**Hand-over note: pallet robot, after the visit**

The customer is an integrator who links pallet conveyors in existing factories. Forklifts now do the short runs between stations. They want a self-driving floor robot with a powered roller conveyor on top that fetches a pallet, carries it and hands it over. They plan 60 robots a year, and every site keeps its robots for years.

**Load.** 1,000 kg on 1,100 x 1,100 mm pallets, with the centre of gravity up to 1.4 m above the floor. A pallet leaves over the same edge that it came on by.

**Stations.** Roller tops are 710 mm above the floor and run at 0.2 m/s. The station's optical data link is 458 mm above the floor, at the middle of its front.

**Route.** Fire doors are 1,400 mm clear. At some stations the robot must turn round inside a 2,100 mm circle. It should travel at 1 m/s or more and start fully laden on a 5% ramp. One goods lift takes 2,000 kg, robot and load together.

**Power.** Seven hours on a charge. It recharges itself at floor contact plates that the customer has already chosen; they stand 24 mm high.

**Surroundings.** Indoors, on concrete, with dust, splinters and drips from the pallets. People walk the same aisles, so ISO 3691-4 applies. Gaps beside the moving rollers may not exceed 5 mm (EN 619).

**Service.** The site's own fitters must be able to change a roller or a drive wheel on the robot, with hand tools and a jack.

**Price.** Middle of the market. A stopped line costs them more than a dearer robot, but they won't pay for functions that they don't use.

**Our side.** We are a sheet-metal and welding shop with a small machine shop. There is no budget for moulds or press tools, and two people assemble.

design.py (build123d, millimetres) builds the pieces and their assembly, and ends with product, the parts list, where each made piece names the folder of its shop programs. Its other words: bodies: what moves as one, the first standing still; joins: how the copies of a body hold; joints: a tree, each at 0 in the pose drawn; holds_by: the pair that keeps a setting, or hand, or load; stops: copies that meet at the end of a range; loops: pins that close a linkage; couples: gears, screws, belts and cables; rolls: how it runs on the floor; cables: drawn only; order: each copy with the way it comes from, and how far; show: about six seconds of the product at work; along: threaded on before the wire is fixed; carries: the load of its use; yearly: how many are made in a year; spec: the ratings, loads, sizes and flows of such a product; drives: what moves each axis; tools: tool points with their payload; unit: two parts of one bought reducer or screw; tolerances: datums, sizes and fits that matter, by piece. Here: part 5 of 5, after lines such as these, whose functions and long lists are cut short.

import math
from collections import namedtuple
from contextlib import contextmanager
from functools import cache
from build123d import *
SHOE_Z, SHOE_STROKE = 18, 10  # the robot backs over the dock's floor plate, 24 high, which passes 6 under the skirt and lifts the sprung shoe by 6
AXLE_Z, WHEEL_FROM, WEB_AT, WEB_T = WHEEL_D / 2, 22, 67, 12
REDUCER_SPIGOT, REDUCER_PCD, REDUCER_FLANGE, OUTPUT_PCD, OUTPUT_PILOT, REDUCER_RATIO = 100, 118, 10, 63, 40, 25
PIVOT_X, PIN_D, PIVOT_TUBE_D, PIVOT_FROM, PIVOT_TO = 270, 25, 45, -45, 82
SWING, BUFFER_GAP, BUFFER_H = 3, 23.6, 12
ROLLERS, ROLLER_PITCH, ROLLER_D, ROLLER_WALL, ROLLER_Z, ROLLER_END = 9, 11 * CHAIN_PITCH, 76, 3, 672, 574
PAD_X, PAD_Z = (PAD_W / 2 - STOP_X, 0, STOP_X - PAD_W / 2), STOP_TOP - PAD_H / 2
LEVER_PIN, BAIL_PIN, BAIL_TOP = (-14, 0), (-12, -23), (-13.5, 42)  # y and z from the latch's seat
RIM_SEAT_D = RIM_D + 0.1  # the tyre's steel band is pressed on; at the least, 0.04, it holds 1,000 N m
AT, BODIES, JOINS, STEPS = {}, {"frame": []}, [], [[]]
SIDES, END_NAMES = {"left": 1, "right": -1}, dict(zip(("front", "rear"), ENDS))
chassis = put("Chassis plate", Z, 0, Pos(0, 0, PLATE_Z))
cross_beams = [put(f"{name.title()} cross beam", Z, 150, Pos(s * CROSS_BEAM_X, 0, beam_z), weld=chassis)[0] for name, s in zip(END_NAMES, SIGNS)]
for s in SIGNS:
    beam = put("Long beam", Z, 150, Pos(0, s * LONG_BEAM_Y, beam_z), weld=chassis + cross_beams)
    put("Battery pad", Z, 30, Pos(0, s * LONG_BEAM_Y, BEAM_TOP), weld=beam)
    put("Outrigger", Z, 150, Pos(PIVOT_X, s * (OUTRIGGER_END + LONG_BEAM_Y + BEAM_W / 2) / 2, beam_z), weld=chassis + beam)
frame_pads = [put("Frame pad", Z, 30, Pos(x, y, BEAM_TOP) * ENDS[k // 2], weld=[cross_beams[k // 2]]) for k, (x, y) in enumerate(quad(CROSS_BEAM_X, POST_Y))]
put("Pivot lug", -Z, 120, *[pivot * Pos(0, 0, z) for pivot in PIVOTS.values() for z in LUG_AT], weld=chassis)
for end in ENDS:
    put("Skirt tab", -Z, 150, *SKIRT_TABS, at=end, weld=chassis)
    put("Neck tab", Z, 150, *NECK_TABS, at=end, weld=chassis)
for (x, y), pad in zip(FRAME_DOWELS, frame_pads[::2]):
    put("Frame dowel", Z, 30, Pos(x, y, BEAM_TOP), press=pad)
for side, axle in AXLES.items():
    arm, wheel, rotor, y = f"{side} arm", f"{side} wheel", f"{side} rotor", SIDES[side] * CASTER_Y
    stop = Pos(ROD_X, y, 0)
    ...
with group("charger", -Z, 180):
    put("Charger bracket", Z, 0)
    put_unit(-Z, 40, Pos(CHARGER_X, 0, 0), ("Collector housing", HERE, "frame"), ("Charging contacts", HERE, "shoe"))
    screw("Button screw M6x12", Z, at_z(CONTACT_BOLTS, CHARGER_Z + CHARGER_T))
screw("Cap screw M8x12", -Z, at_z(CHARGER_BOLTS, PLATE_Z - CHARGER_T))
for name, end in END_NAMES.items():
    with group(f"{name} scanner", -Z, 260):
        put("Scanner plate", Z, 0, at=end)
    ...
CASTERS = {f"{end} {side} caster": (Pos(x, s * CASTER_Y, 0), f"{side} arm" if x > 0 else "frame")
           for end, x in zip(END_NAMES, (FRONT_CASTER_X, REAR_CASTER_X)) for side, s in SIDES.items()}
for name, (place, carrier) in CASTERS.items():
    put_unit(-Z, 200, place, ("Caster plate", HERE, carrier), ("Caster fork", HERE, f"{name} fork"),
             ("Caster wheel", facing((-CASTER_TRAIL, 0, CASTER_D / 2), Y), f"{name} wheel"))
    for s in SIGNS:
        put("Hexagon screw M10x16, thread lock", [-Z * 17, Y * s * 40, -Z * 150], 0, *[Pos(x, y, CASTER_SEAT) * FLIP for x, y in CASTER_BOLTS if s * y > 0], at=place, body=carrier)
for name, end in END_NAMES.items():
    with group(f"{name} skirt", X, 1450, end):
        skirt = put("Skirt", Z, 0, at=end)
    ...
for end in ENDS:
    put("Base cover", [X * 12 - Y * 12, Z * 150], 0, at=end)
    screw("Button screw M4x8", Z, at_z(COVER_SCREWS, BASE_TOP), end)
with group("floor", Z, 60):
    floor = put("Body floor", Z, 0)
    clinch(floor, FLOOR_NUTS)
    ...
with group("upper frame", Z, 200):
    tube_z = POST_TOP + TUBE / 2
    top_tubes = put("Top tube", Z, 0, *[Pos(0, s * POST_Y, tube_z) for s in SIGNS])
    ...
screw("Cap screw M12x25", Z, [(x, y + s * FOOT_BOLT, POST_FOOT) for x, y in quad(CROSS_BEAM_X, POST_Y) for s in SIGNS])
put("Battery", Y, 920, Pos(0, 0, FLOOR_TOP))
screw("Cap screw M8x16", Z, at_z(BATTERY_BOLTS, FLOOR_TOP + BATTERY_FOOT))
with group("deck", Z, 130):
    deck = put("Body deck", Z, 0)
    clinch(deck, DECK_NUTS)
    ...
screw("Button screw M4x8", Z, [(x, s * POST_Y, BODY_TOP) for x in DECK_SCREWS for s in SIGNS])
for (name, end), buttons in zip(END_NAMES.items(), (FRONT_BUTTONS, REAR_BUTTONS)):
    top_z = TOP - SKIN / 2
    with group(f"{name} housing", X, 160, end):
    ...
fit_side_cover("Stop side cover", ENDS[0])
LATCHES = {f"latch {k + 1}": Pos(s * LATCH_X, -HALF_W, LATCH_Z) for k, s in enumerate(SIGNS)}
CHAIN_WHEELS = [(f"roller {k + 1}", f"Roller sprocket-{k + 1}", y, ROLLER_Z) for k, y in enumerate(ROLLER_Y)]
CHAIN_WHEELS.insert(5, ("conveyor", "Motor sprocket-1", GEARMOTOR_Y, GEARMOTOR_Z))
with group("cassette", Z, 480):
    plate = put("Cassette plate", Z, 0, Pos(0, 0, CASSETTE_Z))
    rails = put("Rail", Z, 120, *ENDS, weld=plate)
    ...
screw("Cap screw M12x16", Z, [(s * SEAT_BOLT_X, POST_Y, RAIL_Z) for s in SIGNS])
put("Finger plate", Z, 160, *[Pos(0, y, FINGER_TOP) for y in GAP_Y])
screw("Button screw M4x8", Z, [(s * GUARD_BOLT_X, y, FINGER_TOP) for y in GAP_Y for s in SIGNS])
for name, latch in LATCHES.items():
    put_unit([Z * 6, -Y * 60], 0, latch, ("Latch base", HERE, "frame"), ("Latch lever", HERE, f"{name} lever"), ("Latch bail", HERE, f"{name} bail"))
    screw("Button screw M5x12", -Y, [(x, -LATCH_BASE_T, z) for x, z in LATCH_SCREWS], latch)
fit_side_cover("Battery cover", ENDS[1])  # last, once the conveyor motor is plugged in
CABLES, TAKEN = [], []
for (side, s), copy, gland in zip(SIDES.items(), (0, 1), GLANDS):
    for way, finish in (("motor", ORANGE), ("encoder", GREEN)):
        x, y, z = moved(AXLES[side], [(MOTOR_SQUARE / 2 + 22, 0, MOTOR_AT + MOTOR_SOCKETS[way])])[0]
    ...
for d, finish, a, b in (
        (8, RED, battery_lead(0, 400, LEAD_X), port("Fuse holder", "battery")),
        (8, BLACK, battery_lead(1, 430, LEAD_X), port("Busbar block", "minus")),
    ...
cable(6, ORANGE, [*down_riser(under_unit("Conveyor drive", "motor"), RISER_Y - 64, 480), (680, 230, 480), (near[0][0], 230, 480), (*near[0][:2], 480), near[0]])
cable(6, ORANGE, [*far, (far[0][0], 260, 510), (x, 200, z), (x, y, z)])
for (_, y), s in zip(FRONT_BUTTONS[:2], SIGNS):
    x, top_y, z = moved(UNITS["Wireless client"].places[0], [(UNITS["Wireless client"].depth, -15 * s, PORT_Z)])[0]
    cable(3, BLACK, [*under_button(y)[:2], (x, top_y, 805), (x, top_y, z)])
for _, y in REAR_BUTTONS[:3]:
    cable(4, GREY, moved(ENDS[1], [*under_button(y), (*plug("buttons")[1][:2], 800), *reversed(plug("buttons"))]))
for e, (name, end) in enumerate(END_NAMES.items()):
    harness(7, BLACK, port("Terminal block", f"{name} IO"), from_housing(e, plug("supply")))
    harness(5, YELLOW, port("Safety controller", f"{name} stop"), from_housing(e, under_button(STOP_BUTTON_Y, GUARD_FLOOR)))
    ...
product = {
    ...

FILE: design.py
    # Below 0 a rocker lets its drive wheel down into a dip of the floor, and above 0 its caster
    "stops": [*[{"joint": f"{side} suspension", "at": way * SWING, "between": [f"Buffer seat-{k + 1}", f"Rubber buffer-{2 * k + n}"]}
                for k, side in enumerate(SIDES) for way, n in ((1, 1), (-1, 2))],
              {"joint": "hatch", "at": 0, "between": ["Hatch-1", "Hatch frame-1"]}, {"joint": "hatch", "at": 90, "between": ["Hatch-1", "Hinge pin-1"]},
              *[{"joint": "collector", "at": at, "between": ["Charging contacts-1", "Collector housing-1"]} for at in (0, SHOE_STROKE)]],
    "loops": [{"between": ["frame", f"{name} bail"], "type": "slot", "at": list((latch * Pos(0, *BAIL_TOP)).position), "axis": [1, 0, 0], "along": [0, 0, 1]}
              for name, latch in LATCHES.items()],
    "couples": [
        *[{"follows": f"{side} rotor", "drive": f"{side} wheel", "ratio": REDUCER_RATIO, "between": [f"Reducer input-{k + 1}", f"Reducer output-{k + 1}"], "unit": True}
          for k, side in enumerate(SIDES)],
        *[{"follows": CHAIN_WHEELS[a][0], "drive": CHAIN_WHEELS[b][0], "between": [CHAIN_WHEELS[a][1], CHAIN_WHEELS[b][1]], "belt": f"Chain-{min(a, b) + 1}"}
          for a, b in [*[(k - 1, k) for k in range(5, 0, -1)], *[(k + 1, k) for k in range(5, ROLLERS)]]],
    ],
    "rolls": {"along": [1, 0, 0], "wheels": [*[[f"{side} wheel", f"Tyre-{k + 1}"] for k, side in enumerate(SIDES)],
                                             *[[f"{name} wheel", f"Caster wheel-{k + 1}"] for k, name in enumerate(CASTERS)]]},
    "drives": [
        *[{"joint": f"{side} wheel", "by": [f"Servo motor-{k + 1}", f"Servo rotor-{k + 1}"], "rated": 72, "peak": 130, "speed": 688, "brake": True} for k, side in enumerate(SIDES)],
        {"joint": "conveyor", "by": ["Gearmotor-1", "Gearmotor shaft-1"], "rated": 45, "peak": 70, "speed": 300, "brake": True},
    ],
    "tools": [{"on": "Roller shaft-5", "at": [0, 0, ROLLER_Z], "payload_kg": 1000}],  # the pallet rides on the tubes of seven rollers
    "carries": [{"on": [f"Roller tube-{k}" for k in range(2, ROLLERS)], "newtons": 9810}],
    "tolerances": {
        "Suspension arm": {"features": [{"at": [x, 0, 0], "size": "H7"} for x in (0, PIVOT_X)]},
        "Wheel hub": {"features": [{"at": [0, 0, WEB_AT + WEB_T / 2], "size": "H7"}, {"at": [RIM_SEAT_D / 2, 0, WEB_AT], "size": "js7"}]},
        "Pivot tube": {"features": [{"at": [0, 0, 0], "size": "H7"}]}},
    "cables": CABLES,
    "order": STEPS[0],
    "show": [{"move": {"roll": 800}, "seconds": 1.5}, {"light": True, "move": {"conveyor": 450}, "seconds": 1.5, "steady": True},
             {"move": {"roll": 0}, "seconds": 1.5}, {"light": True, "move": {"conveyor": 0}, "seconds": 1.5, "steady": True}],
    "spec": {"size": [1522, 1255, 944], "grams": 700000,
             "volts": 51.2, "watts": 600, "run_hours": 7,  # 85% of 5.1 kWh
             "loads": [{"on": f"Pad plate-{k + 1}", "newtons": round(3500 / len(PAD_X)), "way": [0, -1, 0]} for k in range(len(PAD_X))]},  # a pallet runs in at full speed
}
